Subject: Floor-standing drill press for repair shops

Hello,

We supply agricultural and vehicle repair shops and want our own floor drill press: hand-fed, one operator, all-day use on mixed steel and iron. We expect to sell 1,500 a year. The ex-works cost should stay below €700, because shops compare prices first.

Customers have Morse 4 taper-shank tools, M12 clamps for 14 mm T-slots and a 400 V three-phase, 16 A socket. Small drills, 1 to 16 mm, must also be held. We need at least ten speeds, from 220 rpm or slower to 2,400 rpm or faster, with 40 Nm at the slow end. A 200 N pull by hand should press the drill with at least 1,800 N. It must drill 100 mm deep in one stroke, with a depth stop that can be set anywhere in that range.

The work varies. A hole in the middle of a 350 mm wide plate must be within reach. The table needs a clamping face of at least 250 x 250 mm, carries 50 kg, moves 500 mm in height without the user lifting it, and tilts 45 degrees each way. Now and then a piece 1 m tall has to go under the drill. Cutting fluid should be caught, not run onto the floor.

The machine may be bolted to a concrete floor. It must stay under 1.9 m high and 850 mm deep, front to back, and under 150 kg so that a workshop hoist can place it.

On safety, we need compliance with EN 60204-1. The machine must not restart by itself after a power cut, and must not run with the drive open or the guard round the chuck swung away.

Please tell us what you propose.

Regards,
Purchasing

# The design

**What the work asks of the machine**

Three loads size almost everything. I take the thrust as 2,000 N, a tenth above the 1,800 N asked. The torque is 40 Nm at 220 rpm, which is 920 W at the spindle. With about 0.95 for each of two belt stages, the motor must give 1,020 W, so 0.75 kW is too small and the next standard size, 1.1 kW, fits. The table carries 50 kg of work, and the drill pushes on top of that.

**Slow and strong, or fast, from one motor**

A 1,420 rpm motor gives 7.4 Nm. An inverter with one fixed belt is simple to use, but even with the motor at double speed for 2,400 rpm it leaves only 7.4 x 2,840 / 2,400 = 8.8 Nm at the slow end. One pair of stepped pulleys needs a ratio of 6.5, so a 50 mm motor step asks for 323 mm on the spindle. A gearbox would do it, but not easily below €700.

I use three cast iron pulleys with four steps each and two cogged XPZ belts, moved by hand. The largest step is then 182 mm. The belts cannot share a groove of the middle pulley, which leaves 4 x 3 = 12 speeds, from 181 to 2,714 rpm. The middle pulley runs on a swinging arm, so one movement of the motor tightens both belts. The motor plate sits on two 18 mm bars that slide in the head; a lever with an eccentric pushes it back and a clamping lever locks it.

**Keeping the belts off the sliding spindle**

A pulley fixed to the spindle would travel with it, and one sliding on it would bend it. So the spindle pulley is keyed to a separate sleeve in two 6007 bearings, and the spindle slides through the sleeve on splines. The bearings sit in a boss inside the hollow pulley, so the top belt overhangs the upper bearing's middle by only 38 mm. At full stroke 37 mm of spline still engages.

The spindle is 42CrMo4 with a Morse 4 socket. It turns in a 58 mm quill of C45. Thrust goes through a separate 51107 thrust bearing; the ball bearings at nose and tail guide, and the tail one also holds the spindle up. With the quill fully down, 120 mm of it, two diameters, is still in the head.

**From a hand's pull to the drill's thrust**

A 12-tooth, module 2 pinion drives teeth on the quill. The middle of a grip is 165 mm from the shaft, so 200 N gives 200 x 165 / 12 = 2,750 N before losses. The return spring, estimated at 2.6 Nm at the bottom, takes 220 N of that.

This pinion needs 1.6 turns for the 120 mm stroke, which a plain stop collar cannot count. A pinion that feeds just 100 mm in one turn has a 16 mm pitch radius and gives about 2,070 N before spring and friction, too close to 1,800. I keep the small pinion and add a loose ring: the collar's pin picks up the ring's tab and carries it round to a stop pin in the head. Two brass wedges, a quarter turn apart, lock the collar in a vee of the hub.

**The column between drill and work**

The thrust acts 265 mm from the column's axis and bends it with 2,000 x 265 = 530 Nm. A 90 x 5 tube, ground to 89.5 mm, sees 21 MPa. Stiffness decides, not strength: over the 944 mm between socket and head it bends by 2.1 mm per metre. A 76 x 5 tube, ground alike, would bend 1.7 times as much.

The motor hangs behind the column, which puts its weight opposite the head's. The base has its own T-slots for tall work.

**A table that climbs, swings and tilts**

Table, bracket and work weigh up to about 900 N. With a crank straight on the rack pinion, the user would hold 900 x 18 / 105 = 155 N, and the table would drop if he let go. A worm with a lead angle of 4.8 degrees locks itself once friction exceeds about 0.08, and needs only 9 N at the crank before friction. One helical gear meshes with both worm and rack.

The rack is not fixed to the column. Bevels in the socket and in a ring above trap its ends, so it travels round with the table and clears the way for tall work. The table tilts on a 28 mm spigot, clamped by one M16 bolt; a pull-out pin sets it level.

**Nothing runs open**

A tongue on the belt cover's lid and a cam on the guard's rod each force a switch contact open. Both contacts are in series with the emergency stop in the holding circuit of a no-volt switch, which also drops out in a power cut. The guard is 4 mm polycarbonate in two shells, one sliding in the other.

**Made fifteen hundred times a year**

This volume pays for foundry patterns, so base, socket, table, bracket, head and pulleys are sand-cast grey iron, with draft, cored hollows and stock on machined faces. The two hollow pulleys are bored inside as well, so that they run in balance. Shafts are turned, and ground only at their seats. Flat parts are laser-cut and need no tools of their own, which serves the cost aim. Tray and lid are drawn from 1 mm sheet, with sloping walls and large radii. Grips are pressed in phenolic and the switch housing is moulded in ABS. Motor, bearings, belts, chuck, arbor, switches and fasteners are bought.

**Building it up**

Socket and column go on the base. The bracket, with worm, gear and rack in mesh, slides down the column; then come the ring, crank, table and head. The sleeve and its bearings enter the head from above, the quill and spindle from below as one unit. Feed shaft, guide screw and return spring follow, then chuck, spokes, motor, tray, pulleys, belts and lid. Switches and guard come last.

**Check against the brief**

- Speeds: met, twelve from 181 to 2,714 rpm. There is a wide gap between 541 and 1,015.
- 40 Nm: to be tested. The motor's power gives 1,100 x 0.9 / 19 rad/s = 52 Nm, but the belt may slip on the 60 mm step first. There 40 Nm asks 440 N of it; if its maker's rating is lower, the step must grow.
- 1,800 N: not yet shown. About 2,530 N at the bottom of the stroke before friction leaves 730 N for the losses of pinion, shaft and quill, which are to be worked out.
- Depth: met, 120 mm, and the stop can be set anywhere in it. One wedge is estimated to hold 27 Nm. That covers the 24 Nm of a 2,000 N feed, but not the 33 Nm of a full 200 N pull against the stop, so the collar has two, each with its own screw. Together they double the grip in the vee and press the collar on the hub 1.4 times as hard, which gives at least 1.4 x 27 = 38 Nm; their joint hold is to be tested.
- 350 mm plate (175 mm reach): met on the base, with 178 mm to the socket's flange, and on the table, with 209 mm, up to the rack's ring. The tilt pointer and its screw lie in a groove 4 mm deep, as on the face itself they would stand 3 mm proud at 168 mm.
- Table: met. The face is 290 x 284 mm and the lift 568 mm, though that takes 90 turns. With 50 kg and full thrust on the lift gear, its teeth see about 270 MPa, so the 42CrMo4 must be quenched and tempered, to a yield point of 650 MPa or more.
- Tilt: 45 degrees each way, missed in the top 65 mm or so of the lift, where the raised edge meets the guard even when that is slid up. That leaves full tilt over about 568 - 65 = 503 mm. Whether this is enough is for you to say; if not, the column must grow. Tilted, the table is held by the bolt's friction alone, and its tightening torque is to be worked out.
- 1 m work: met, 1,141 mm from base to chuck and 1,066 mm to the raised guard, with 141 mm left for a drill in the chuck.
- Morse 4, 1 to 16 mm chuck, 14 mm slots, 400 V: met.
- Fluid: met with the table level and above the base, by a trough round the table and a channel in the base. The channel has no drain, holds under half a litre and must be emptied by hand. With the table tilted or swung aside, fluid can reach the floor, so a loose drip tray of 600 x 400 mm comes with the machine, for the user to lay under the table. Swung aside, the table reaches at most 474 - 176 = 298 mm past the base's side.
- Size: met, 1,712 mm high (about 1,850 with the lid open) and 743 mm deep with the motor right back (about 775 as the table's corner swings past).
- Mass: estimated at 129 kg; to be weighed.
- All-day use: not shown; the life of belts and bearings must be calculated.
- Restart and interlocks: provided; EN 60204-1 is to be tested. Whether so many switches in the holding circuit call for a control transformer, which the model lacks, must be settled first. At full stroke the lowered guard ends 17 mm below the chuck's open jaws. With a skirt 40 mm shorter the chuck's last 23 mm would stand below it, and more when the jaws close on a small drill; whether the skirt hides the closed jaws must be checked on the bought chuck; if not, it must be longer.
- Cost: not costed, so the €700 stays open until castings and bought parts are quoted. Hand-moved belts, one motor speed and laser-cut flat parts serve it.

Still open: the head is estimated to sway at about 20 Hz, near the motor's 24, so the column's tube must change until the two lie well apart, and a test must confirm it. Unbolted, the machine tips at about 10 degrees, so the floor bolts are a must. Worm and gear are not hardened, and a plain washer takes the worm's thrust, which suits occasional cranking only; for frequent cranking both need hardened teeth, and a thrust bearing must replace the washer.

The loose drip tray is bought, and the model below does not show it.

design.py (build123d, millimetres) builds the pieces and their assembly, and ends with product, the parts list, where each made piece names the folder of its shop programs. Its other words: bodies: what moves as one, the first standing still; joins: how the copies of a body hold; joints: a tree, each at 0 in the pose drawn; flexible: thin and springy; stops: copies that meet at the end of a range; couples: gears, screws, belts and cables; followers: pushed along until they touch; springs: their two ends; cables: drawn only; order: each copy with the way it comes from, and how far; show: about six seconds of the product at work; stands: false if it is held, hung or bolted down; mounted: what a wall, door or bench holds; beside: lies by the product; pushed: stays until it is moved on; in_place: wound, tied or threaded where it sits; carries: the load of its use; yearly: how many are made in a year; spec: the ratings, loads, sizes and flows of such a product. Part 1 of 4:

FILE: design.py
"""Floor column drill: twelve belt speeds, Morse 4 spindle, 120 mm stroke, crank-raised table."""
from collections import namedtuple
from functools import cache
from math import acos, asin, atan2, cos, degrees, hypot, pi, radians, sin, sqrt, tan

from build123d import *


LOW, HIGH = (Align.CENTER, Align.CENTER, Align.MIN), (Align.CENTER, Align.CENTER, Align.MAX)
UP, DOWN, NEAR, FAR, FRONT, REAR = (0, 0, 1), (0, 0, -1), (0, -1, 0), (0, 1, 0), (-1, 0, 0), (1, 0, 0)
PITCH = {3: 0.5, 4: 0.7, 5: 0.8, 6: 1, 8: 1.25, 10: 1.5, 12: 1.75, 16: 2}  # ISO metric coarse
DRAFT, STOCK, CORED = 1.5, 3, 4  # castings: degrees; left on a face; left on a bore's diameter
EDGE, LEAD_IN, RUN = 0.5, 1, 0.05  # chamfer of turned edges, and of bored mouths; play of a running fit
TIGHT, SLIDING = 0.015, 0.01  # grip of a bearing's ring that is pressed; play of its other ring, which slides into place
SNUG, DOWEL_HOLE = 0.02, {4: 3.98, 5: 4.98, 8: 7.98, 10: 9.975}  # play of a keyed or pinned hub; holes reamed under size for m6 dowels
MODULE = 2
TOOTH = pi * MODULE
Drilled = namedtuple("Drilled", "at along d depth kind", defaults=["plain"])  # kind: plain, tap or ream


def polar(r, angle):
    return r * cos(radians(angle)), r * sin(radians(angle))


def stepped(z, *steps, inside=False):
    """The (radius, z) outline of a shaft or bore from z, by (diameter, end) steps, with its edges broken."""
    way, line = -1 if inside else 1, []
    for k, (d, end) in enumerate(steps):
        before, after = (not 0 <= j < len(steps) or way * (d - steps[j][0]) > 2 * EDGE for j in (k - 1, k + 1))
        line += [(d / 2 - way * EDGE, z), (d / 2, z + EDGE)] if before else [(d / 2, z)]
        line += [(d / 2, end - EDGE), (d / 2 - way * EDGE, end)] if after else [(d / 2, end)]
        z = end
    return line


# ---- Stand
BASE_FRONT, BASE_REAR, BASE_W, BASE_H, BASE_WALL = -376, 92, 352, 60, 7
BASE_FACE, BASE_FACE_W = (-341, -69), 286
BASE_RIM, BASE_CHANNEL, BASE_SLOT_Y, ARCH, ARCH_H = 45, 36, 99, (-272, -10), 8
DECK = [(-46, BASE_RIM), (-45, 50), (-30, 50), (BASE_REAR, 31)]
SLOT_W, SLOT_DEEP, TEE_W, TEE_H = 14, 23, 24, 9  # T-slot 14 after DIN 650, for M12 clamps
ANCHORS, ANCHOR_D, ANCHOR_SEAT_D, ANCHOR_SEAT_Z = [(-18, -130), (-18, 130)], 14, 34, 45
FLANGE_D, FLANGE_H, SOCKET_H, SOCKET_D, SOCKET_TOP_D = 174, 14, 360, 123, 110
SOCKET_DEEP, BEVEL = 140, 8
SOCKET_BOLTS = [polar(74, 90 * k) for k in range(4)]
COLUMN_TUBE, COLUMN_WALL, COLUMN_STOCK, COLUMN_PLAY = 90, 5, 0.25, 0.1
COLUMN_D = COLUMN_TUBE - 2 * COLUMN_STOCK + COLUMN_PLAY  # the bores that take it
HEAD_Z, COLUMN_SEAT = 1358, 178  # the head's underside; the column's end above it
COLUMN_Z = BASE_H + SOCKET_H - SOCKET_DEEP
COLUMN_L = HEAD_Z + COLUMN_SEAT - COLUMN_Z
RING_Z, RING_H, RING_D = 1145, 24, 111
BASE_HOLES = [Drilled((x, y, BASE_H), DOWN, 10, 38, "tap") for x, y in SOCKET_BOLTS]
SOCKET_BOLT_HOLES = [Drilled((x, y, FLANGE_H), DOWN, 11, FLANGE_H + 1) for x, y in SOCKET_BOLTS]
SOCKET_SET_HOLES = [Drilled((0, SOCKET_D / 2, SOCKET_H - z), NEAR, 10, 22, "tap") for z in (35, 110)]
RING_HOLE = Drilled((0, RING_D / 2, 16), NEAR, 6, 14, "tap")
SOCKET_OUTSIDE = [(FLANGE_D / 2, 0), (FLANGE_D / 2, FLANGE_H - 3), (FLANGE_D / 2 - 3, FLANGE_H), (SOCKET_D / 2 + 1, FLANGE_H),
                  (SOCKET_D / 2, FLANGE_H + 2), (SOCKET_TOP_D / 2, SOCKET_H)]
SOCKET_CORE = [(54, 0), (50.5, SOCKET_H - SOCKET_DEEP - 25), (40, SOCKET_H - SOCKET_DEEP - 12)]
SOCKET_BORE = [(40, SOCKET_H - SOCKET_DEEP), (COLUMN_D / 2, SOCKET_H - SOCKET_DEEP), (COLUMN_D / 2, SOCKET_H - BEVEL), (COLUMN_D / 2 + BEVEL, SOCKET_H)]
RING_OUTSIDE = stepped(0, (RING_D, RING_H))
RING_BORE = [(COLUMN_D / 2 + BEVEL, 0), (COLUMN_D / 2, BEVEL), (COLUMN_D / 2, RING_H - EDGE), (COLUMN_D / 2 + EDGE, RING_H)]

# ---- Table lift: x runs out from the column through the rack, z from the tilt axis
TILT_Z, RACK_TURN, RACK_W, RACK_T = 826, -60, 20, 10
RACK_BACK = sqrt((COLUMN_D / 2) ** 2 - (RACK_W / 2) ** 2)
RACK_Z = BASE_H + SOCKET_H - BEVEL
RACK_L = RING_Z + BEVEL - 0.5 - RACK_Z
GEAR_TEETH, GEAR_W, GEAR_Z, GEAR_ROOM, AXLE_D, BACKLASH = 18, 18, -8, 25, 10, 0.2
WORM_D, WORM_L, WORM_SHAFT, WORM_X, WORM_PLAY = 24, 24, 14, 83, 0.1  # single start
HELIX = degrees(asin(MODULE / WORM_D))  # the worm's lead angle; the teeth of gear and rack slant by as much
LIFT_PITCH = TOOTH / cos(radians(HELIX))
GEAR_R = LIFT_PITCH * GEAR_TEETH / 2 / pi
GEAR_X = RACK_BACK + RACK_T - MODULE + GEAR_R
RACK_GAPS = [TILT_Z + GEAR_Z - RACK_Z + k * LIFT_PITCH for k in range(-57, 37)]
WORM_Z = GEAR_Z + GEAR_R + WORM_D / 2
WORM_OUTSIDE = stepped(-WORM_L, (WORM_D + 2 * MODULE, 0), (WORM_SHAFT - RUN, 38))
WORM_ROOT, WORM_GAP = WORM_D / 2 - 1.25 * MODULE, LIFT_PITCH / 2 - 2.5 * MODULE * tan(radians(20)) + WORM_PLAY
WORM_FLAT, WORM_FLAT_Z, WORM_FLAT_L = 5.5, 30, 10
GEAR_OUTSIDE, GEAR_INSIDE = stepped(-GEAR_W / 2, (2 * (GEAR_R + MODULE), GEAR_W / 2)), stepped(-GEAR_W / 2, (AXLE_D + RUN, GEAR_W / 2), inside=True)
BRACKET_D, BRACKET_H, ARM_D, TILT_D, TILT_X = 124, 116, 110, 116, -86
BOX_W, BOX_X, CRANK_X, CRANK_SEAT_D = 46, 104, 101, 29
LUG_X, LUG_Z, LUG_D, LUG_Y, SLIT = 74, 18, 28, (-25, 28), 3
SPIGOT_D, SPIGOT_L, ZERO_D, ZERO_AT, ZERO_SEAT = 28, 4, 8, (30, -20), (40, -11)  # the table turns on the spigot, and the zero pin sets it level
PIVOT_HOLE = Drilled((TILT_X - SPIGOT_L, 0, 0), REAR, 16, 31 + SPIGOT_L, "tap")
ZERO_HOLE = Drilled((TILT_X, *ZERO_AT), REAR, ZERO_D, 16, "ream")
CLAMP_HOLES = [Drilled((LUG_X, LUG_Y[1], LUG_Z), NEAR, 13, LUG_Y[1]), Drilled((LUG_X, 0, LUG_Z), NEAR, 12, 30, "tap")]
SCALE_W, SCALE_T, SCALE_HALF, SCALE_SCREW = 11, 0.8, 56, 51
SCALE_TICKS = [(angle, 0.5, 4.5 if angle % 15 else 7.5) for angle in range(-45, 46, 5)]
SCALE_HOLES = [Drilled((TILT_X + 1 + SCALE_W / 2, *polar(TILT_D / 2, 90 + a)), (0, *polar(-1, 90 + a)), 3, 7, "tap") for a in (-SCALE_SCREW, SCALE_SCREW)]
POINTER, POINTER_T, POINTER_LINE, TICK_DEEP = 11, 0.8, (3.5, 6.5), 0.3
CRANK_R, CRANK_HUB, CRANK_BOSS, CRANK_TURN = 105, (27, 0, 23), (22, 24, 42), -1
CRANK_ARM = [(0, 11, 11, 7), (25, 16, 11, 6.5), (55, 33, 11, 6.5), (85, 37, 10, 6), (CRANK_R, 33, 8, 6)]  # x, z, half width, half thickness
CRANK_SET_HOLE = Drilled((0, CRANK_HUB[0] / 2, WORM_X + WORM_FLAT_Z - CRANK_X), NEAR, 6, 10, "tap")
CRANK_GRIP = [(9.5, 0), (12, 14), (12, 30), (14, 43), (16.5, 55), (15, 64), (11, 70)]
CRANK_GRIP_BORE = [(6.15, 0), (6.7, 59.4), (9.4, 59.4), (9.6, 70)]

# ---- Table: from its flange's face on the tilt axis
TABLE_X, TABLE_W, TABLE_BOTTOM, TABLE_RIM, TROUGH = (-358, -8), 332, 27, 52, 35
TABLE_FACE, TABLE_FACE_W, TABLE_TOP = (-324, -34), 284, 59
TABLE_SLOT_Y, TABLE_SLOT_END, TABLE_HOLE_D, TABLE_FLANGE, BOLT_SEAT_W = 53, -53, 35, 14, 40
TABLE_POCKETS = [(-103, 60), (0, 66), (103, 60)]  # y, width
TABLE_DRAIN = Drilled((-24, -135, TROUGH), DOWN, 8, 9)
POINTER_SINK = 4  # the tilt pointer and its screw lie in a groove, below the table's face
TABLE_POINTER_HOLE = Drilled((-POINTER / 2 - 2, 0, TABLE_TOP - POINTER_SINK), DOWN, 3, 7, "tap")
TABLE_ZERO_HOLE = Drilled((0, *ZERO_AT), FRONT, ZERO_D, TABLE_FLANGE + 2, "ream")
ZERO_OUTSIDE, ZERO_NECK = stepped(-TABLE_FLANGE - 14, (ZERO_D - SNUG, 0), (15, 20)), (9, 4, 15)

# ---- Head: from the column's axis at the underside of the nose
SPINDLE_X, FEED_Z, STROKE = -265, 49, 120
HEAD_FRONT, HEAD_REAR, HEAD_W, HEAD_H, HEAD_WALL = -303, 56, 120, 232, 7
NECK_D, NECK_Z, TOP_BOSS_D, TOP_BOSS_Z, VENT_D = 108, 6, 74, 292, 44
FEED_BOSS_D, FEED_NEAR, FEED_FAR, FEED_BORE, FEED_TAIL = 82, 79, 66, 32, 20
CUP_PIN_R, CUP_LUG_R = 36, 13  # the spring cup's pin, and its lug on the far boss
QUILL_D, PINION_TEETH, PINION_SHIFT, PINION_W = 58, 12, 0.5, 30
QUILL_TOP = STROKE + 2 * QUILL_D + 4  # two diameters stay in the guide at full stroke
PINION_R = MODULE * PINION_TEETH / 2
FEED_X = SPINDLE_X + QUILL_D / 2 - MODULE + PINION_R + PINION_SHIFT * MODULE
FEED_TURN = degrees(STROKE / PINION_R)
SLEEVE_BEARING, NOSE_BEARING, TAIL_BEARING, IDLER_BEARING = (35, 62, 14), (40, 62, 12), (25, 42, 9), (15, 35, 11)  # 6007, 6908, 6905, 6202
THRUST_BEARING, THRUST_SHIM = (35, 52, 12), (45, 1)  # 51107, on a shim after DIN 988; its housing washer has 0.5 of room all round
SLEEVE_SEAT, SLEEVE_SEAT_D, SPACER_L = QUILL_TOP + 7, SLEEVE_BEARING[1] + SLIDING, 10  # in the top boss, inside the spindle's pulley
CLIP_Z, CLIP_GROOVE = SLEEVE_SEAT + 2 * SLEEVE_BEARING[2] + SPACER_L, (65, 2.15)  # DIN 472
QUILL_RELIEF = (62, 140, QUILL_TOP + 2)  # cored wider above the quill's guide
PIVOT, PIVOT_D, PIVOT_L = (-62, 40), 16, 30
BAR_Y, BAR_Z, BAR_D, BAR_END, BAR_LOCK_X, MOTOR_IN, MOTOR_OUT = 38, 208, 18, -20, 10, 16, 12
CAM_X, CAM_Z, CAM_THROW, CAM_ANGLE, LEVER_ANGLE = 40, 170, 20, -80, 218  # the belts' tension lever on the far side; degrees up from behind
TRAY_SCREWS = [(-95, 30), (-205, -40), (-205, 40), (38, -18), (38, 18)]  # the first is the idler arm's stop
PANEL_SCREWS = [(y, z) for y in (-37, 37) for z in (40, 138)]
GUIDE_Z, GUIDE_W, GUIDE_DEEP = 45, 5.5, 4
STOP_R, STOP_D, STOP_ANGLE, LOCK_ANGLE = 42, 8, 130, 139
STOP_AT = polar(STOP_R, STOP_ANGLE)
LEVER_T, LEVER_W, LEVER_KNEE, LEVER_HANDLE, LEVER_SPLAY, LEVER_BEND, LEVER_HOLE, LEVER_SHIM, LEVER_STOP_R = 10, 26, 85, 110, 15, 25, 12.3, 1.5, 70
LEVER_RANGE = [-CAM_ANGLE - degrees(acos(cos(radians(CAM_ANGLE)) + x / CAM_THROW)) for x in (-MOTOR_IN, MOTOR_OUT)]
LEVER_STOP = polar(LEVER_STOP_R, LEVER_ANGLE + LEVER_RANGE[1] + degrees(asin((LEVER_W + STOP_D) / 2 / LEVER_STOP_R)))
GUARD_R, GUARD_T, GUARD_DROP, GUARD_SLOT = 66, 4, 62, 5.4
GUARD_SPAN, GUARD_BOLTS, SKIRT_R = (70, 290), (79, 281), GUARD_R - GUARD_T  # degrees from behind
GUARD_Z, SKIRT_Z, GUARD_BOLT_Z = (-146, -8), (-232, -53), -133  # lowered, the skirt ends below the chuck at full stroke
ROD_D, ROD_FLAT, ROD_ANGLE, ROD_SCREWS, ROD_PIN_Z, GUARD_SWING = 20, 8, 98, (-17, -43), 26, 90
ROD_X, ROD_Y = polar(GUARD_R + ROD_FLAT, ROD_ANGLE)
HOLDER = ((-28, HEAD_W / 2 - ROD_Y, -7.5), (13, 18, ROD_PIN_Z - 2))  # corners, from the rod's axis
HOLDER_SCREWS = [(-22, 7), (-22, 18)]
LIMIT, LIMIT_HOLES, LIMIT_PLUNGER = (40, 18, 19), (-13, 3), 12  # enclosed limit switch
GUARD_SWITCH_X, GUARD_SWITCH_Z = SPINDLE_X + ROD_X - ROD_D / 2 - 1.2 - LIMIT[1] / 2, 52
LID_WIRE, GLANDS = (-58, -44), [(-200, 196), (-200, 120), (-200, 158)]  # glands of the supply, motor and guard cables
PASS_Y, WIRE_Y, MAINS_Z, INTERLOCK_Z, MOTOR_WIRE_Z = -46, -40, 205, 183, 158  # cables pass the quill's wall on the near side, to holes in line with their switches
CLIP_T, CLIP_REACH, CORD_CLIPS, CORD_Z = 1.2, 8, (-15, -150), 222  # P-clips: band; from the cable's side to the screw; those of the motor's cord


def side_hole(x, z, way, d, depth, kind="tap", y=HEAD_W / 2):
    return Drilled((x, -way[1] * y, z), way, d, depth, kind)


HEAD_HOLES = {
    "set": [side_hole(0, 127, FAR, 10, 20), *[Drilled((HEAD_REAR, 0, z), FRONT, 10, 16, "tap") for z in (64, 160)]],  # the two behind keep the head from nodding
    "pointer": [side_hole(FEED_X - 49, FEED_Z, FAR, 3, 9)],
    "stop": [side_hole(FEED_X + STOP_AT[0], FEED_Z + STOP_AT[1], FAR, DOWEL_HOLE[STOP_D], 17, "ream", FEED_NEAR)],
    "cup": [side_hole(FEED_X, FEED_Z + CUP_PIN_R, NEAR, 4, 14, "plain", FEED_FAR)],
    "lock": [side_hole(BAR_LOCK_X, BAR_Z, NEAR, 12, 19)],
    "holder": [side_hole(SPINDLE_X + ROD_X + x, z, NEAR, 5, 12) for x, z in HOLDER_SCREWS],
    "switch": [side_hole(GUARD_SWITCH_X, GUARD_SWITCH_Z - x, NEAR, 3, 9) for x in LIMIT_HOLES],
    "gland": [side_hole(x, z, NEAR, 16, 12) for x, z in GLANDS],  # M16 x 1.5
    "lid wire": [Drilled((*LID_WIRE, HEAD_H), DOWN, 16, 11)],
    "clips": [side_hole(x, CORD_Z - 4 - CLIP_REACH, NEAR, 4, 9) for x in CORD_CLIPS],
    "cam": [side_hole(CAM_X, CAM_Z, NEAR, 10, 18.5)],
    "lever stop": [side_hole(CAM_X + LEVER_STOP[0], CAM_Z + LEVER_STOP[1], NEAR, DOWEL_HOLE[STOP_D], 11, "ream")],  # keeps the handle off the motor
    "panel": [Drilled((HEAD_FRONT, y, z), REAR, 4, 10, "tap") for y, z in PANEL_SCREWS],
    "earth": [Drilled((HEAD_FRONT, -42, z), REAR, 4, 10, "tap") for z in (100, 70)],  # one for each earth core
    "guide": [Drilled((HEAD_FRONT, 0, GUIDE_Z), REAR, 8, 13, "tap")],
    "wires": [Drilled((HEAD_FRONT, WIRE_Y, z), REAR, 16, 8) for z in (MAINS_Z, INTERLOCK_Z, MOTOR_WIRE_Z)],
    "tray": [Drilled((x, y, HEAD_H), DOWN, 6, 14, "tap") for x, y in TRAY_SCREWS],
    "pivot": [Drilled((*PIVOT, HEAD_H), DOWN, PIVOT_D, PIVOT_L + 2, "ream")],
    "bars": [Drilled((HEAD_REAR, y, BAR_Z), FRONT, BAR_D, HEAD_REAR - BAR_END + MOTOR_IN, "ream") for y in (-BAR_Y, BAR_Y)]}

# ---- Quill and spindle: on their axis, heights as for the head
COLLAR_D, COLLAR_Z, BUFFER_D, BUFFER_BORE, BUFFER_T, QUILL_BORE = 74, -28, 72, 56.5, 6, 39
QUILL_SKIRT = (48, 180)  # bore and foot of the quill's top, which passes round the drive sleeve and takes a tubular spanner for the spindle's nut
QUILL_OUTSIDE = stepped(COLLAR_Z, (COLLAR_D, -BUFFER_T), (QUILL_D - RUN, QUILL_TOP))
NOSE_TOP, TAIL_TOP = COLLAR_Z + NOSE_BEARING[2], QUILL_SKIRT[1] - 3.5
THRUST_Z, TAIL_Z = NOSE_TOP + THRUST_SHIM[1], TAIL_TOP - TAIL_BEARING[2]
QUILL_INSIDE = stepped(COLLAR_Z, (NOSE_BEARING[1] + SLIDING, NOSE_TOP + 1), (THRUST_BEARING[1] + 1, THRUST_Z + THRUST_BEARING[2]),
                       (QUILL_BORE, TAIL_Z), (TAIL_BEARING[1] - TIGHT, QUILL_SKIRT[1]), (QUILL_SKIRT[0], QUILL_TOP), inside=True)  # the nose bearing floats and takes no thrust
QUILL_GAPS = [FEED_Z + k * TOOTH for k in range(-1, 21)]
NOSE_Z, SPINDLE_TOP, SPLINE_Z, SPLINE_TEETH, SPLINE_MODULE = -55, 349, 204, 18, 1
SPINDLE_THREAD, SPINDLE_NECK = (TAIL_TOP - 1, TAIL_TOP + 11.5), 15.4
TAIL_SEAT = (TAIL_Z - 1, TAIL_TOP - 2.5)  # its shoulder stands clear, so that the nut sets the bearings' play
THRUST_SEAT = (NOSE_TOP - 0.5, THRUST_Z + THRUST_BEARING[2] / 2)
SPINDLE_OUTSIDE = stepped(NOSE_Z, (46, COLLAR_Z), (NOSE_BEARING[0] + TIGHT, THRUST_SEAT[0]), (THRUST_BEARING[0] - SLIDING, THRUST_SEAT[1]), (34.5, 95),
                          (30, TAIL_SEAT[0]), (TAIL_BEARING[0] - SLIDING, SPINDLE_THREAD[1]), (SPLINE_MODULE * (SPLINE_TEETH + 2), SPINDLE_TOP))
MORSE_D, MORSE_TAPER, MORSE_DEEP, DRIFT_W, DRIFT_Z = 31.267, 19.254, 107, 12.2, (NOSE_Z + 98, NOSE_Z + 130)  # Morse 4 socket, DIN 228
QUILL_SLOT_L = DRIFT_Z[1] - DRIFT_Z[0] + 8  # longer than the spindle's slot, so that the drift bears on the spindle alone and spares its bearings
MORSE = [(MORSE_D / 2, NOSE_Z), ((MORSE_D - MORSE_DEEP / MORSE_TAPER) / 2, NOSE_Z + MORSE_DEEP)]
CHUCK_Z, CHUCK_D, B18 = (-157, -61), 50, (17.78, 16.18, 32)  # B18 seat, DIN 238

# ---- Belt drive
PULLEY_Z, STEP = HEAD_H + 21, 18
BELT_W, BELT_H, BELT_OUT, GROOVE_IN = 8.5, 8, 2, 9  # section XPZ, which bends to 50 mm; grooves after ISO 4183, from the pitch line
SPINDLE_STEPS, MIDDLE_STEPS, MOTOR_STEPS = (182, 165, 146, 126), (60, 83, 106, 129), (112, 96, 74, 50)  # pitch diameters: 180 to 2700 rpm
FRONT_STEP, REAR_STEP, FRONT_BELT, REAR_BELT = 2, 1, 850, 687  # steps in use; pitch lengths
PULLEY_TOP, PULLEY_HUB = PULLEY_Z + 4 * STEP, CLIP_Z + SPACER_L - PULLEY_Z  # the spindle pulley's hub begins so far above its rim


def centres(length, d1, d2):
    straight = length - pi * (d1 + d2) / 2
    return (straight + sqrt(straight ** 2 - 2 * (d1 - d2) ** 2)) / 4


IDLER_X = SPINDLE_X + centres(FRONT_BELT, SPINDLE_STEPS[FRONT_STEP], MIDDLE_STEPS[FRONT_STEP])
MOTOR_X = IDLER_X + centres(REAR_BELT, MIDDLE_STEPS[REAR_STEP], MOTOR_STEPS[REAR_STEP])
SLEEVE_D, SLEEVE_FOOT, SLEEVE_TOP, SLEEVE_SPLINED = SLEEVE_BEARING[0], SPINDLE_THREAD[1] + 4, PULLEY_TOP + 14, 60
SLEEVE_OUTSIDE = stepped(SLEEVE_FOOT, (32, SLEEVE_SEAT - 4), (42, SLEEVE_SEAT), (SLEEVE_D + TIGHT, CLIP_Z + 1), (SLEEVE_D, SLEEVE_TOP))
SLEEVE_INSIDE = stepped(SLEEVE_FOOT, (16.25, SLEEVE_FOOT + SLEEVE_SPLINED), (21, SLEEVE_TOP), inside=True)
KEY, KEY_Z, KEY_DEEP = (8, 7, 25), PULLEY_Z + PULLEY_HUB + 13.5, 4  # DIN 6885

SPACER_OUTSIDE, SPACER_INSIDE = stepped(0, (42, SPACER_L)), stepped(0, (SLEEVE_D + 0.2, SPACER_L), inside=True)
OUTER_SPACER_OUTSIDE, OUTER_SPACER_INSIDE = stepped(0, (SLEEVE_BEARING[1] - 0.2, SPACER_L)), stepped(0, (55, SPACER_L), inside=True)
# Both hollow pulleys are bored inside, true to their seats, so that they run in balance
SPINDLE_PULLEY_CORE = [(75, 0), (73, 15), (67, 18), (65, 33), (59, 36), (57, 51), (49, 54), (47, 62), (28, 62), (27, PULLEY_HUB)]
MIDDLE_PULLEY_CORE = [(14, 51), (39, 51), (41, 58), (48, 61), (49, 72)]
IDLER_LOW, IDLER_SPACER_L = 5, 18

IDLER_HIGH = IDLER_LOW + 2 * IDLER_BEARING[2] + IDLER_SPACER_L
IDLER_SPACER_OUTSIDE, IDLER_SPACER_INSIDE = stepped(0, (34.8, IDLER_SPACER_L)), stepped(0, (29, IDLER_SPACER_L), inside=True)
ARM_Z, ARM_T, ARM_W, ARM_IN, ARM_OUT, PRESS = HEAD_H + 4, 12, 52, 18, 13, 0.04  # its swing slackens the belts, and takes up 2 % of stretch
ARM_PIN = (IDLER_X - PIVOT[0], -PIVOT[1])
ARM_HOLES = [Drilled((x, y, ARM_T), DOWN, PIVOT_D, ARM_T + 1, "ream") for x, y in ((0, 0), ARM_PIN)]
ARM_STOP_R = hypot(TRAY_SCREWS[0][0] - PIVOT[0], TRAY_SCREWS[0][1] - PIVOT[1])
ARM_STOP = polar(ARM_STOP_R, degrees(atan2(TRAY_SCREWS[0][1] - PIVOT[1], TRAY_SCREWS[0][0] - PIVOT[0])) + (ARM_IN - ARM_OUT) / 2)
ARM_STOP_D = 10 + 4 * ARM_STOP_R * sin(radians(ARM_IN + ARM_OUT) / 4)
PIVOT_OUTSIDE = stepped(HEAD_H - PIVOT_L - ARM_Z, (PIVOT_D - RUN, HEAD_H - ARM_Z), (24, 0), (PIVOT_D + PRESS, ARM_T))
IDLER_CLIP_Z, IDLER_SEAT = PULLEY_Z + IDLER_HIGH - ARM_Z, IDLER_BEARING[0] - SLIDING  # the inner rings stand still
IDLER_PIN_GROOVE, IDLER_BORE_GROOVE = (14.3, IDLER_CLIP_Z, IDLER_CLIP_Z + 1.1), (37, IDLER_LOW - 1.6, IDLER_LOW)  # DIN 471, DIN 472
IDLER_PIN_OUTSIDE = stepped(0, (PIVOT_D + PRESS, ARM_T), (20, PULLEY_Z + IDLER_LOW - ARM_Z), (IDLER_SEAT, IDLER_CLIP_Z + 4))
MOTOR_H, MOTOR_SHAFT, MOTOR_KEY = 80, 19, (6, 12.3)  # as IEC frame 80, but with a long shaft and tapped feet; keyway's width and reach
MOTOR_BOLTS = [(y, z) for y in (-62.5, 62.5) for z in (96, 196)]
PLATE_T, PLATE_BEND, PLATE_W, PLATE_FLANGE, PLATE_Z, PLATE_TAIL, PLATE_TAIL_R = 5, 7.5, 180, 33, (82, 229), 29, 20
PLATE_HOLES, PLATE_HOLE_D = MOTOR_BOLTS + [(-BAR_Y, BAR_Z), (BAR_Y, BAR_Z)], 9
BAR_L = MOTOR_X - MOTOR_H - PLATE_T - BAR_END
BAR_OUTSIDE = stepped(0, (BAR_D - RUN, BAR_L))
BAR_NECK = (15, BAR_LOCK_X - 6 - MOTOR_OUT - BAR_END, BAR_LOCK_X + 7 + MOTOR_IN - BAR_END)
BAR_HOLE = Drilled((0, 0, BAR_L), DOWN, 8, 16, "tap")
CAM_R = BAR_END + BAR_L - CAM_X - polar(CAM_THROW, CAM_ANGLE)[0]  # the lever's eccentric bears on the motor plate: 180 N by hand pull the belts with 900 N
CAM_AT = polar(CAM_THROW, LEVER_ANGLE - CAM_ANGLE)

# ---- Feed: z runs from the spindle toward the handles
FEED_END, SPRING_Z, SPRING_W, SPRING_T, CUP_D, CUP_H, CUP_T = -113, -FEED_FAR - 1, 25, 0.8, 74, 29, 1.5
HUB_Z, HUB_SEAT, HUB_DEEP, HUB_PIN_Z, COLLAR_BORE, DEPTH_D, DEPTH_W = FEED_NEAR + 0.2, 22, 37, 28, 44, 72, 16
STOP_RING_D, STOP_RING_T, TAB_W, DRIVER_R, DRIVER_D = 55, 4, 10, 30.5, 5
DEPTH_Z = STOP_RING_T + 0.1
FEED_SHOULDER = -FEED_FAR - CUP_H + CUP_T + 1  # stands clear of the cup, so that the nuts set the end play
FEED_NECK = (FEED_TAIL, PINION_W / 2, 32)
FEED_OUTSIDE = stepped(FEED_END, (12, FEED_SHOULDER), (FEED_TAIL - RUN, -PINION_W / 2), (2 * (PINION_R + MODULE * (1 + PINION_SHIFT)), FEED_NECK[2]),
                       (FEED_BORE - RUN, HUB_Z), (HUB_SEAT - SNUG, HUB_Z + HUB_DEEP - 1))
HOOK_SLOT, HOOK_Y, HOOK_R = (1.5, 5.5, 1.25), 0.9, 4.5  # width, floor and offset of the spring's slot; offset and bend of its hooks
SPRING_TURNS = [14.9 + 0.6 * k for k in range(27)]  # radius of each half turn; 1.5 to 2.6 Nm over the stroke
HUB_OUTSIDE = [*stepped(0, (COLLAR_BORE - 0.1, DEPTH_Z + DEPTH_W + 0.2), (62, 51))[:-1], (25.5, 68.5), (24, 70)]
HUB_INSIDE = [(HUB_SEAT / 2 + EDGE, 0), (HUB_SEAT / 2, EDGE), (HUB_SEAT / 2, HUB_DEEP), (0, HUB_DEEP), (0, HUB_OUTSIDE[-1][1])]
SPOKE_ANGLES, SPLAY, SPOKE_CROSS, SPOKE_D, SPOKE_FROM, GRIP_FROM = (10, 130, 250), 20, 49, 12, 12, 135
SPOKE_OUTSIDE = stepped(SPOKE_FROM, (SPOKE_D, GRIP_FROM), (10, GRIP_FROM + 24))
SPOKE_THREAD, SPOKE_RELIEF = 18, (7.8, GRIP_FROM, GRIP_FROM + 3)
SPOKE_WAYS = [Vector(*polar(cos(radians(SPLAY)), a), sin(radians(SPLAY))) for a in SPOKE_ANGLES]
HUB_HOLES = [Drilled(tuple(Vector(0, 0, SPOKE_CROSS) + 31 * way), tuple(-way), SPOKE_D, 22, "tap") for way in SPOKE_WAYS]
HUB_PIN_HOLE = Drilled((0, 31, HUB_PIN_Z), NEAR, 8, 64)
DEPTH_OUTSIDE, DEPTH_INSIDE = stepped(0, (DEPTH_D, DEPTH_W)), stepped(0, (COLLAR_BORE, DEPTH_W), inside=True)
LOCK_WAYS = (0, -90)  # degrees round the collar: two wedges, each with its own screw
DEPTH_HOLES = [Drilled((*polar(DEPTH_D / 2, a), DEPTH_W / 2), (*polar(-1, a), 0), 8, 12.5, "tap") for a in LOCK_WAYS]  # their plain ends guide the wedges
WEDGE_D, WEDGE_L, WEDGE_TIP, WEDGE_R, WEDGE_ANGLE = 6.6, 9, 3, 18, 15  # the lock screw presses it into a vee in the hub; R is its tip's
WEDGE_OUTSIDE = stepped(WEDGE_R, (WEDGE_D, WEDGE_R + WEDGE_L))
WEDGE_SIDE = [(WEDGE_R + r, WEDGE_TIP / 2 + r * tan(radians(WEDGE_ANGLE))) for r in (WEDGE_L, -1)]  # radius and half width, down to the vee's floor
HUB_VEE = [(r, DEPTH_Z + DEPTH_W / 2 + side * half) for side in (-1, 1) for r, half in WEDGE_SIDE[::-side]]
# The stroke takes 1.6 turns, so the collar's pin first picks up the tab of a loose ring, and carries that round to the head's stop pin
DEPTH_SET = STROKE + 2  # the depth that the collar is locked at
DEPTH_TURN = degrees(DEPTH_SET / PINION_R)
TAB_TO_STOP, TAB_TO_DRIVER = (degrees(asin((TAB_W + d) / 2 / r)) for d, r in ((STOP_D, STOP_R), (DRIVER_D, DRIVER_R)))
TAB_SWING = DEPTH_TURN - 360 + 2 * TAB_TO_DRIVER
TAB_ANGLE = STOP_ANGLE - TAB_TO_STOP - TAB_SWING
DRIVER_HOLE = Drilled((*polar(DRIVER_R, TAB_ANGLE + TAB_TO_DRIVER - LOCK_ANGLE), 0), UP, DOWEL_HOLE[DRIVER_D], 9, "ream")
DEPTH_TICKS = [[(180 - LOCK_ANGLE - DEPTH_TURN + degrees(mm / PINION_R), 2 if mm % 10 else 3.5) for mm in range(0, STROKE + 1, 2) if mm // (2 * pi * PINION_R) == turn]
               for turn in (0, 1)]  # angle, length: one for each 2 mm of feed, the first turn on the inner edge and the second on the outer
GRIP = [(12, 0), (15.5, 9), (18, 21), (16.5, 36), (15.5, 50), (18, 65), (22, 77), (20.5, 82)]
GRIP_THREAD, CAP_D, CAP_IN = 26, 34, 5
GRIP_INSIDE = [(5, 0), (5, GRIP_THREAD), (9, GRIP_THREAD), (10, 52), (CAP_D / 2 - 2, GRIP[-1][1] - CAP_IN - 1), (CAP_D / 2, GRIP[-1][1] - CAP_IN - 1), (CAP_D / 2 + 0.1, GRIP[-1][1])]

# ---- Belt cover: from the middle of the seam
COVER_X, COVER_L, COVER_W, COVER_R, COVER_T, COVER_DRAFT, LIP = -59, 628, 204, 45, 1, 3, 7
TRAY_H, LID_H, CROWN_IN, CROWN_H = 40, 69, 31, 13
SEAM_Z = HEAD_H + TRAY_H
HINGES, HINGE_L, HINGE_Y, RIVET_X, RIVET_Z, LID_OPEN = (-190, 190), 44, COVER_W / 2 + LIP + 4, 13, 18, 105
LATCH, TONGUE_SCREWS, TONGUE_Z = (-6, 19), (101, 113), 11
RAIL_SCREWS, RAIL_Y, RAIL_T, RAIL_SCREW_Y = (-63, 71), -91, 4, -75
SAFETY, SAFETY_HOLES, SAFETY_SLOT = (60, 26, 19), (-15, -1), 12  # the lid's safety switch, whose contacts the tongue pulls open
TONGUE_X, TONGUE_W, TONGUE_T = sum(TONGUE_SCREWS) / 2, 12, 2
LID_SWITCH_X, LID_SWITCH_Z, LID_CLIP_X, LID_CLIP_Z = TONGUE_X - SAFETY_SLOT, -14.3, 29, -10
RAIL_X = (RAIL_SCREWS[0] - 10, LID_SWITCH_X + 26)
RAIL_TABS = [(LATCH[0], 20, LATCH[1] + 8), (LID_CLIP_X, 20, LID_CLIP_Z + 7), (LID_SWITCH_X, 40, LID_SWITCH_Z + 9)]  # middle, width, top
TRAY_HOLES = [(SPINDLE_X - COVER_X, 0, TOP_BOSS_D + 4), (PIVOT[0] - COVER_X, PIVOT[1], 27), (MOTOR_X - COVER_X, 0, 96), (LID_WIRE[0] - COVER_X, LID_WIRE[1], 10),
              *[(x - COVER_X, y, 6.6) for x, y in TRAY_SCREWS], *[(x, RAIL_SCREW_Y, 4.5) for x in RAIL_SCREWS]]

# ---- Switch housing: x toward the handles, y up, z out from the head's front
PANEL_Y, PANEL_D, PANEL_T = (4, 230), 75, 3
PANEL_SIDE = [(0, 8), (61, 35), (62, 43), *[p for k in range(1, 5) for p in ((61.5 + 14 * k, 41.5 + 6 * k), (62 + 14 * k, 43 + 6 * k))][:-1], (119, PANEL_D)]
PANEL_ROOM = [(0, 4.5), (63.5, 32.5), (64.5, 39.5), (121, 63.5), (122, PANEL_D - PANEL_T)]
STARTER, STOP_BUTTON, REVERSER = (24, 190), (-28, 182), (0, 140)
PANEL_PILOTS = [(STARTER[0], STARTER[1] - 26), (STARTER[0], STARTER[1] + 26), (-20, REVERSER[1]), (20, REVERSER[1])]
PANEL_BOSS, PANEL_RIB = 9, 158.5  # bosses of the switches' screws; the rib that takes a blow on the emergency stop


# ---- Shared features
def middle(span):
    return (span[0] + span[1]) / 2


def facing(at, way, x=None):
    return Plane(origin=at, x_dir=x, z_dir=way).location


def over(hole, gap=0):
    """Where a screw's head bears, gap above the mouth of its hole."""
    return facing(Vector(hole.at) - Vector(hole.along) * gap, -Vector(hole.along))


def turned(outside, inside=None, curved=False):
    inside = inside or [(0, outside[0][1]), (0, outside[-1][1])]
    with BuildPart() as part:
        with BuildSketch(Plane.XZ):
            with BuildLine():
                (Spline if curved else Polyline)(*outside)
                Polyline(outside[-1], *inside[::-1], outside[0])
            make_face()
        revolve(axis=Axis.Z)
    return part.part


def groove(d, z0, z1, to=200):
    """What a grooving tool takes away between the diameters d and to."""
    return turned([(max(d, to) / 2, z0), (max(d, to) / 2, z1)], [(min(d, to) / 2, z0), (min(d, to) / 2, z1)])


def lead_in(d):
    """The chamfer of a bore's mouth at z = 0, with the metal below."""
    return turned([(d / 2 - 1, -LEAD_IN - 1), (d / 2 + LEAD_IN, 0)])


def pitch_of(hole):
    return 1.5 if hole in HEAD_HOLES["gland"] else PITCH[hole.d]


def pilot(hole):
    """Diameter and full depth of the drill that goes first."""
    if hole.kind == "tap":
        return round(hole.d - pitch_of(hole), 2), hole.depth + 1.6 * pitch_of(hole)
    return (round(hole.d) - 0.25, hole.depth + 1) if hole.kind == "ream" else (hole.d, hole.depth)


def drilled(*holes):
    tools = []
    for hole in holes:
        d, depth = pilot(hole)
        body = [(d / 2, -depth)] + [(d / 2, -hole.depth), (hole.d / 2, -hole.depth)] * (hole.kind != "plain") + [(hole.d / 2, 1)]
        tools.append(over(hole) * turned(body, [(0, -depth - 0.3 * d), (0, 1)]))
    return tools


def drafted(x, width, z, height, draft=DRAFT, corner=4, y=0):
    """A block on the rectangle at z that narrows by draft as it rises or, with a negative height, falls."""
    with BuildPart() as block:
        with BuildSketch(Plane.XY.offset(z)), Locations((middle(x), y)):
            RectangleRounded(x[1] - x[0], width, corner)
        extrude(amount=height, taper=draft)
    return block.part


def rounded(solid, end, radius=3):
    """The solid with the edges of its lowest (0) or highest (-1) face filleted."""
    return solid.fillet(radius, solid.edges().group_by(Axis.Z)[end])


def prism(plane, points, half, draft=0):
    """A polygon drawn out to both sides of its plane."""
    with BuildPart() as part:
        with BuildSketch(plane):
            with BuildLine():
                Polyline(*points, close=True)
            make_face()
        extrude(amount=half, both=True, taper=draft)
    return part.part


def tee_slot(x0, x1, y, top):
    with BuildPart() as slot:
        for width, height in ((SLOT_W, SLOT_DEEP + 1), (TEE_W, TEE_H)):
            with BuildSketch(Plane.XY.offset(top - SLOT_DEEP)):
                SlotCenterPoint(((x0 + x1) / 2, y), (x1, y), width)
            extrude(amount=height)
    return slot.part


def flank(module, teeth, shift, backlash, root, tip):
    """Points (radius, degrees from the tooth's middle) up an involute flank of 20 degrees."""
    base, involute = module * teeth / 2 * cos(radians(20)), lambda a: tan(a) - a
    half = (pi / 2 + 2 * shift * tan(radians(20)) - backlash / module) / teeth + involute(radians(20))
    start = max(base, root + 0.2)
    return [(r, degrees(half - involute(acos(min(base / r, 1))))) for r in (root, start, (start + tip) / 2, tip)]


def toothed(module, teeth, z0, z1, shift=0, backlash=BACKLASH, clear=0, twist=0):
    """An involute wheel with a tooth on +x at z = 0, its tips left to the turned blank; twist in degrees a millimetre."""
    r = module * (teeth / 2 + shift)
    side = flank(module, teeth, shift, backlash, r - 1.25 * module, r + module + clear)
    with BuildPart() as wheel:
        with BuildSketch(Plane.XY.offset(z0).rotated((0, 0, twist * z0))) as section:
            with BuildLine():
                for k in range(teeth):
                    up, down = ([polar(r, 360 * k / teeth + way * a) for r, a in side] for way in (-1, 1))
                    for points in (up, down):
                        Line(*points[:2])
                        ThreePointArc(*points[1:])
                    Line(up[-1], down[-1])
                    Line(down[0], polar(side[0][0], 360 * (k + 1) / teeth - side[0][1]))
            make_face()
        if twist:
            add(Solid.extrude_linear_with_rotation(section.sketch.face(), (0, 0, z0), (0, 0, z1 - z0), twist * (z1 - z0)))
        else:
            extrude(amount=z1 - z0)
    return wheel.part


def rack_gaps(top, heights, slant=0):
    root = TOOTH / 4 + BACKLASH / 2 - 1.25 * MODULE * tan(radians(20))
    mouth, floor = root + 3 * MODULE * tan(radians(20)), top - 2.25 * MODULE
    gap = prism(Plane.XZ, [(floor, -root), (floor + 3 * MODULE, -mouth), (floor + 3 * MODULE, mouth), (floor, root)], 25)
    return [Location((0, 0, z), (slant, 0, 0)) * gap for z in heights]


# ---- Stand
@cache
def base_outside():
    with BuildPart() as base:
        add(drafted((BASE_FRONT, BASE_REAR), BASE_W, 0, BASE_H, corner=6))
        add(prism(Plane.XZ, [(BASE_FRONT, BASE_RIM), *DECK, (BASE_REAR, BASE_H), (BASE_FRONT, BASE_H)], BASE_W), mode=Mode.SUBTRACT)
        face = drafted(BASE_FACE, BASE_FACE_W, BASE_H, -30, -2, 2)
        add(face)
        add(rounded(drafted((BASE_FRONT + 7, DECK[0][0] - 2), BASE_W - 14, BASE_CHANNEL, 15, -3, 4) - face, 0), mode=Mode.SUBTRACT)  # coolant channel
        with Locations((0, 0, BASE_H)):
            Cone(FLANGE_D / 2 + 1, FLANGE_D / 2, 31, align=HIGH)  # the socket's pad
    return base.part


@cache
def base_room():
    """The hollow underside with its ribs"""
    ceiling = BASE_CHANNEL - BASE_WALL
    with BuildPart() as room:
        add(rounded(drafted((BASE_FRONT + BASE_WALL, BASE_REAR - BASE_WALL), BASE_W - 2 * BASE_WALL, -STOCK, ceiling + STOCK, corner=8), -1))
        add(prism(Plane.XZ, [(60, ceiling), (BASE_REAR, ceiling - 7), (BASE_REAR, ceiling)], BASE_W), mode=Mode.SUBTRACT)
        add(rounded(drafted((BASE_FACE[0] + BASE_WALL, -100), 2 * (BASE_SLOT_Y - 20), ceiling, BASE_H - BASE_WALL - ceiling, 3, 10), -1))
        with Locations((0, 0, ceiling)):
            Cone(58, 55, 19, align=LOW)
        add([drafted((BASE_FRONT, BASE_REAR), 6, ARCH_H + 2, 45, -2, 1, y) for y in (-64, 64)], mode=Mode.SUBTRACT)
        add(drafted((-218, -212), BASE_W, ARCH_H + 2, 45, -2, 1), mode=Mode.SUBTRACT)
        add(prism(Plane.XZ, [(ARCH[0] - 8, -STOCK), (ARCH[0] + 2, ARCH_H), (ARCH[1] - 2, ARCH_H), (ARCH[1] + 8, -STOCK)], BASE_W / 2 + 1))
        with Locations(*[(x, y, -STOCK) for x, y in ANCHORS]):
            Cone(14, 15.5, ceiling + STOCK, align=LOW, mode=Mode.SUBTRACT)  # bosses that carry the floor bolts' pull
    return room.part


def make_base():
    with BuildPart() as base:
        add(base_outside())
        add(base_room(), mode=Mode.SUBTRACT)
        add([tee_slot(BASE_FACE[0] - 14, BASE_FACE[1] + 2, y, BASE_H) for y in (-BASE_SLOT_Y, BASE_SLOT_Y)], mode=Mode.SUBTRACT)
        with Locations(*[(x, y, ANCHOR_SEAT_Z) for x, y in ANCHORS]):
            Cylinder(ANCHOR_SEAT_D / 2, 10, align=LOW, mode=Mode.SUBTRACT)
            Cylinder(ANCHOR_D / 2, ANCHOR_SEAT_Z, align=HIGH, mode=Mode.SUBTRACT)
        add(drilled(*BASE_HOLES), mode=Mode.SUBTRACT)
    return base.part


def make_column_socket():
    with BuildPart() as socket:
        add(turned(SOCKET_OUTSIDE, SOCKET_CORE + SOCKET_BORE))
        add(drilled(*SOCKET_BOLT_HOLES, *SOCKET_SET_HOLES), mode=Mode.SUBTRACT)
    return socket.part


def make_column():
    with BuildPart() as column:
        with BuildSketch():
            Circle((COLUMN_D - COLUMN_PLAY) / 2)
            Circle(COLUMN_TUBE / 2 - COLUMN_WALL, mode=Mode.SUBTRACT)
        extrude(amount=COLUMN_L)
    return column.part


def make_rack():
    face = RACK_BACK + RACK_T
    with BuildPart() as rack:
        add(prism(Plane.XZ, [(RACK_BACK, 0), (face, RACK_T), (face, RACK_L - RACK_T), (RACK_BACK, RACK_L)], RACK_W / 2))
        Cylinder(COLUMN_D / 2, RACK_L, align=LOW, mode=Mode.SUBTRACT)
        add(rack_gaps(face, RACK_GAPS, HELIX), mode=Mode.SUBTRACT)
    return rack.part


def make_rack_ring():
    with BuildPart() as ring:
        add(turned(RING_OUTSIDE, RING_BORE))
        add(drilled(RING_HOLE), mode=Mode.SUBTRACT)
    return ring.part


# ---- Table and its lift
GEARBOX = Rot(0, 0, RACK_TURN)

AXLE_HOLE = Drilled((GEAR_X, -BOX_W / 2, GEAR_Z), FAR, DOWEL_HOLE[AXLE_D], BOX_W + 1, "ream")

@cache
def bracket_outside():
    lean, half = tan(radians(DRAFT)), BRACKET_H / 2
    with BuildPart() as box:  # the gear box: round over the worm, round under the gear
        with BuildSketch(Plane.YZ.offset(50)):
            with BuildLine():
                side = BOX_W / 2 - lean * WORM_Z
                Polyline((side, WORM_Z), (BOX_W / 2, 0), (BOX_W / 2 - lean * 46, -46), (lean * 46 - BOX_W / 2, -46), (-BOX_W / 2, 0), (-side, WORM_Z))
                ThreePointArc((side, WORM_Z), (0, WORM_Z + side - 0.6), (-side, WORM_Z))
            make_face()
        extrude(amount=60)
        with BuildSketch(Plane.XZ):
            with BuildLine():
                Polyline((GEAR_X, -44), (50, -44), (50, half), (BOX_X - lean * half, half), (BOX_X, 0), (BOX_X - 0.4, -14))
                TangentArc((BOX_X - 0.4, -14), (GEAR_X, -44), tangent=(-0.4, -14))
            make_face()
        extrude(amount=BOX_W, both=True, mode=Mode.INTERSECT)
        add([drafted((50, 66), 36, 0, way * half) for way in (-1, 1)])  # rib over the rack
    with BuildPart() as bracket:
        add(turned([(BRACKET_D / 2 - lean * half, -half), (BRACKET_D / 2, 0), (BRACKET_D / 2 - lean * half, half)]))
        add(facing((TILT_X, 0, 0), REAR) * turned([(TILT_D / 2, 0), (TILT_D / 2, 14), (ARM_D / 2, 16), (ARM_D / 2, -TILT_X)]))
        fillet(bracket.edges(Select.NEW), 4)
        add(GEARBOX * box.part)
        with BuildSketch(Plane.XZ.offset(-LUG_Y[1])), Locations((LUG_X - 12, LUG_Z)):
            SlotCenterToCenter(24, LUG_D)
        extrude(amount=LUG_Y[1] - LUG_Y[0])
    return bracket.part


@cache
def bracket_room():
    """The rack's channel and the pockets of worm and gear"""
    with BuildPart() as room:
        Box(RACK_BACK + RACK_T + 2, RACK_W + 3, BRACKET_H, align=(Align.MIN, Align.CENTER, Align.CENTER))
        with BuildSketch(Plane.XZ), Locations((0, GEAR_Z - 3)):
            SlotCenterPoint((GEAR_X - 20, 0), (GEAR_X, 0), 2 * GEAR_ROOM)
        extrude(amount=GEAR_W / 2 + 1, both=True)
        with BuildSketch(Plane.YZ), Locations((0, WORM_Z)):
            Circle(WORM_D / 2 + MODULE + 2)
        extrude(amount=WORM_X + 2.5)
    return GEARBOX * room.part


def make_bracket():
    with BuildPart() as bracket:
        add(bracket_outside())
        add(facing((TILT_X, 0, 0), FRONT) * turned([(SPIGOT_D / 2 - RUN / 2, 0), (SPIGOT_D / 2 - RUN / 2, SPIGOT_L)]))
        Cylinder(COLUMN_D / 2, BRACKET_H, mode=Mode.SUBTRACT)
        add([bracket_room(), facing((0, 0, -BRACKET_H / 2), DOWN) * lead_in(COLUMN_D)], mode=Mode.SUBTRACT)
        Box(100, SLIT, BRACKET_H, align=(Align.MIN, Align.CENTER, Align.CENTER), mode=Mode.SUBTRACT)
        with Locations(GEARBOX * facing((CRANK_X, 0, WORM_Z), REAR)):
            Cylinder(CRANK_SEAT_D / 2, 10, align=LOW, mode=Mode.SUBTRACT)
            Cylinder(WORM_SHAFT / 2, 20, align=HIGH, mode=Mode.SUBTRACT)
        add([GEARBOX * tool for tool in drilled(AXLE_HOLE)] + drilled(PIVOT_HOLE, ZERO_HOLE, *CLAMP_HOLES, *SCALE_HOLES), mode=Mode.SUBTRACT)
    return bracket.part


def make_worm():
    tip, start = WORM_D / 2 + MODULE + 0.5, GEAR_X - WORM_X - 2.5 * LIFT_PITCH
    mouth = WORM_GAP / 2 + (tip - WORM_ROOT) * tan(radians(20))
    with BuildPart() as turn:
        with BuildLine() as helix:
            Helix(LIFT_PITCH, LIFT_PITCH, WORM_D / 2)
        with BuildSketch(Plane.XZ):
            Polygon((WORM_ROOT, -WORM_GAP / 2), (tip, -mouth), (tip, mouth), (WORM_ROOT, WORM_GAP / 2), align=None)
        sweep(path=helix.line, is_frenet=True)
    with BuildPart() as worm:
        add(turned(WORM_OUTSIDE))
        for k in range(-1, 6):
            add(Pos(0, 0, start + k * LIFT_PITCH) * turn.part, mode=Mode.SUBTRACT)
        with Locations(Location((0, 0, WORM_FLAT_Z), (0, 0, CRANK_TURN)) * Pos(0, WORM_FLAT + 2, 0)):
            Box(WORM_SHAFT, 4, WORM_FLAT_L, mode=Mode.SUBTRACT)
    return worm.part


def make_lift_gear():
    with BuildPart() as gear:
        add(turned(GEAR_OUTSIDE, GEAR_INSIDE))
        add(toothed(LIFT_PITCH / pi, GEAR_TEETH, -GEAR_W, GEAR_W, clear=0.2, twist=degrees(tan(radians(HELIX)) / GEAR_R)), mode=Mode.INTERSECT)
    return gear.part


@cache
def crank_outside(stock=0):
    with BuildPart() as crank:
        for x, z, wide, thick in CRANK_ARM:
            with BuildSketch(Plane((x, 0, z), x_dir=FAR, z_dir=REAR)):
                Ellipse(wide, thick)
        loft()
        for x, (d, z0, z1) in ((0, CRANK_HUB), (CRANK_R, CRANK_BOSS)):
            add(Pos(x, 0, 0) * turned([(d / 2, z0 - 0.7 * stock), (d / 2, z1 + 0.7 * stock)], [(0, z0 - stock), (0, z1 + stock)]))
    return crank.part


def make_crank():
    with BuildPart() as crank:
        add(crank_outside())
        Cylinder(WORM_SHAFT / 2, CRANK_HUB[2], align=LOW, mode=Mode.SUBTRACT)
        add(drilled(CRANK_SET_HOLE, Drilled((CRANK_R, 0, CRANK_BOSS[2]), DOWN, 10, 20, "tap")), mode=Mode.SUBTRACT)
    return crank.part


def make_crank_grip():
    return turned(CRANK_GRIP, CRANK_GRIP_BORE, curved=True)


@cache
def table_outside():
    r = TILT_D / 2
    with BuildPart() as flange:
        with BuildSketch(Plane.YZ.offset(-20)):
            with BuildLine():
                Polyline((r, 0), (r + 0.7, TABLE_BOTTOM), (r - 0.2, TABLE_TOP + STOCK), (0.2 - r, TABLE_TOP + STOCK), (-r - 0.7, TABLE_BOTTOM), (-r, 0))
                ThreePointArc((r, 0), (0, 1.4 - r), (-r, 0))
            make_face()
        extrude(amount=30)
        add(prism(Plane.XZ, [(STOCK / 2, -r), (STOCK, TABLE_BOTTOM), (STOCK - 1, TABLE_TOP + STOCK), (-12, TABLE_TOP + STOCK),
                             (-13, TABLE_BOTTOM), (-TABLE_FLANGE - STOCK, TABLE_BOTTOM), (-TABLE_FLANGE - STOCK / 2, -r)], r + 1), mode=Mode.INTERSECT)
    with BuildPart() as table:
        add(drafted(TABLE_X, TABLE_W, TABLE_BOTTOM, TABLE_RIM - TABLE_BOTTOM))
        face = drafted(TABLE_FACE, TABLE_FACE_W, TABLE_TOP, -28, -2, 2)
        add(face)
        add(rounded(drafted((TABLE_X[0] + 6, TABLE_X[1] - 6), TABLE_W - 12, TROUGH, 20, -3, 4) - face, 0), mode=Mode.SUBTRACT)
        add(flange.part)
        with BuildPart() as ribs:
            add([drafted((-300, -5), 10, TABLE_BOTTOM, -36, 2, 1, y) for y in (-50, 50)])
            add(prism(Plane.XZ, [(-300, TABLE_BOTTOM), (-15, -8), (-5, -8), (-5, TABLE_BOTTOM)], r), mode=Mode.INTERSECT)
    return table.part


def table_pockets():
    return [rounded(drafted((TABLE_FACE[0] + 8, TABLE_FACE[1] - 8), w, TABLE_BOTTOM, TABLE_TOP - 9 - TABLE_BOTTOM, 3, 8, y), -1) for y, w in TABLE_POCKETS]


def make_table():
    with BuildPart() as table:
        add(table_outside())
        split(bisect_by=Plane.YZ, keep=Keep.BOTTOM)
        split(bisect_by=Plane.XY.offset(TABLE_TOP), keep=Keep.BOTTOM)
        add(table_pockets() + [tee_slot(TABLE_FACE[0] - 14, TABLE_SLOT_END, y, TABLE_TOP) for y in (-TABLE_SLOT_Y, TABLE_SLOT_Y)], mode=Mode.SUBTRACT)
        with Locations((SPINDLE_X - TILT_X, 0, TABLE_TOP)):
            Cylinder(TABLE_HOLE_D / 2, 30, mode=Mode.SUBTRACT)
        with Locations(TABLE_POINTER_HOLE.at):
            Box(30, POINTER + 1, 10, align=LOW, mode=Mode.SUBTRACT)  # the tilt pointer's groove
        with BuildSketch(Plane.XY.offset(17)), Locations((-TABLE_FLANGE - 10, 0)):
            SlotCenterToCenter(BOLT_SEAT_W - 8, 20, rotation=90)
        extrude(amount=-80, mode=Mode.SUBTRACT)  # seat of the pivot bolt
        with BuildSketch(Plane.XY.offset(ZERO_SEAT[1])), Locations((-TABLE_FLANGE - 10, ZERO_SEAT[0] / 2)):
            SlotCenterToCenter(ZERO_SEAT[0], 20, rotation=90)
        extrude(amount=-60, mode=Mode.SUBTRACT)  # seat of the zero pin
        with Locations(facing((0, 0, 0), REAR)):
            Cylinder(SPIGOT_D / 2, SPIGOT_L + 0.5, align=HIGH, mode=Mode.SUBTRACT)
            add(lead_in(SPIGOT_D), mode=Mode.SUBTRACT)
        add(drilled(TABLE_POINTER_HOLE, TABLE_DRAIN, TABLE_ZERO_HOLE, Drilled((0, 0, 0), FRONT, 16.5, TABLE_FLANGE + 1)), mode=Mode.SUBTRACT)
    return table.part


def make_zero_pin():
    with BuildPart() as pin:
        add(turned(ZERO_OUTSIDE))
        add(groove(*ZERO_NECK), mode=Mode.SUBTRACT)
    return pin.part


def curved_sheet(inner, thickness, angles, heights):
    with BuildPart() as sheet:
        with BuildSketch(Plane.XZ.rotated((0, 0, angles[0]))), Locations((inner + thickness / 2, middle(heights))):
            Rectangle(thickness, heights[1] - heights[0])
        revolve(axis=Axis.Z, revolution_arc=angles[1] - angles[0])
    return sheet.part


def radial(r, angle, z):
    return facing((*polar(r, angle), z), (*polar(1, angle), 0), UP)
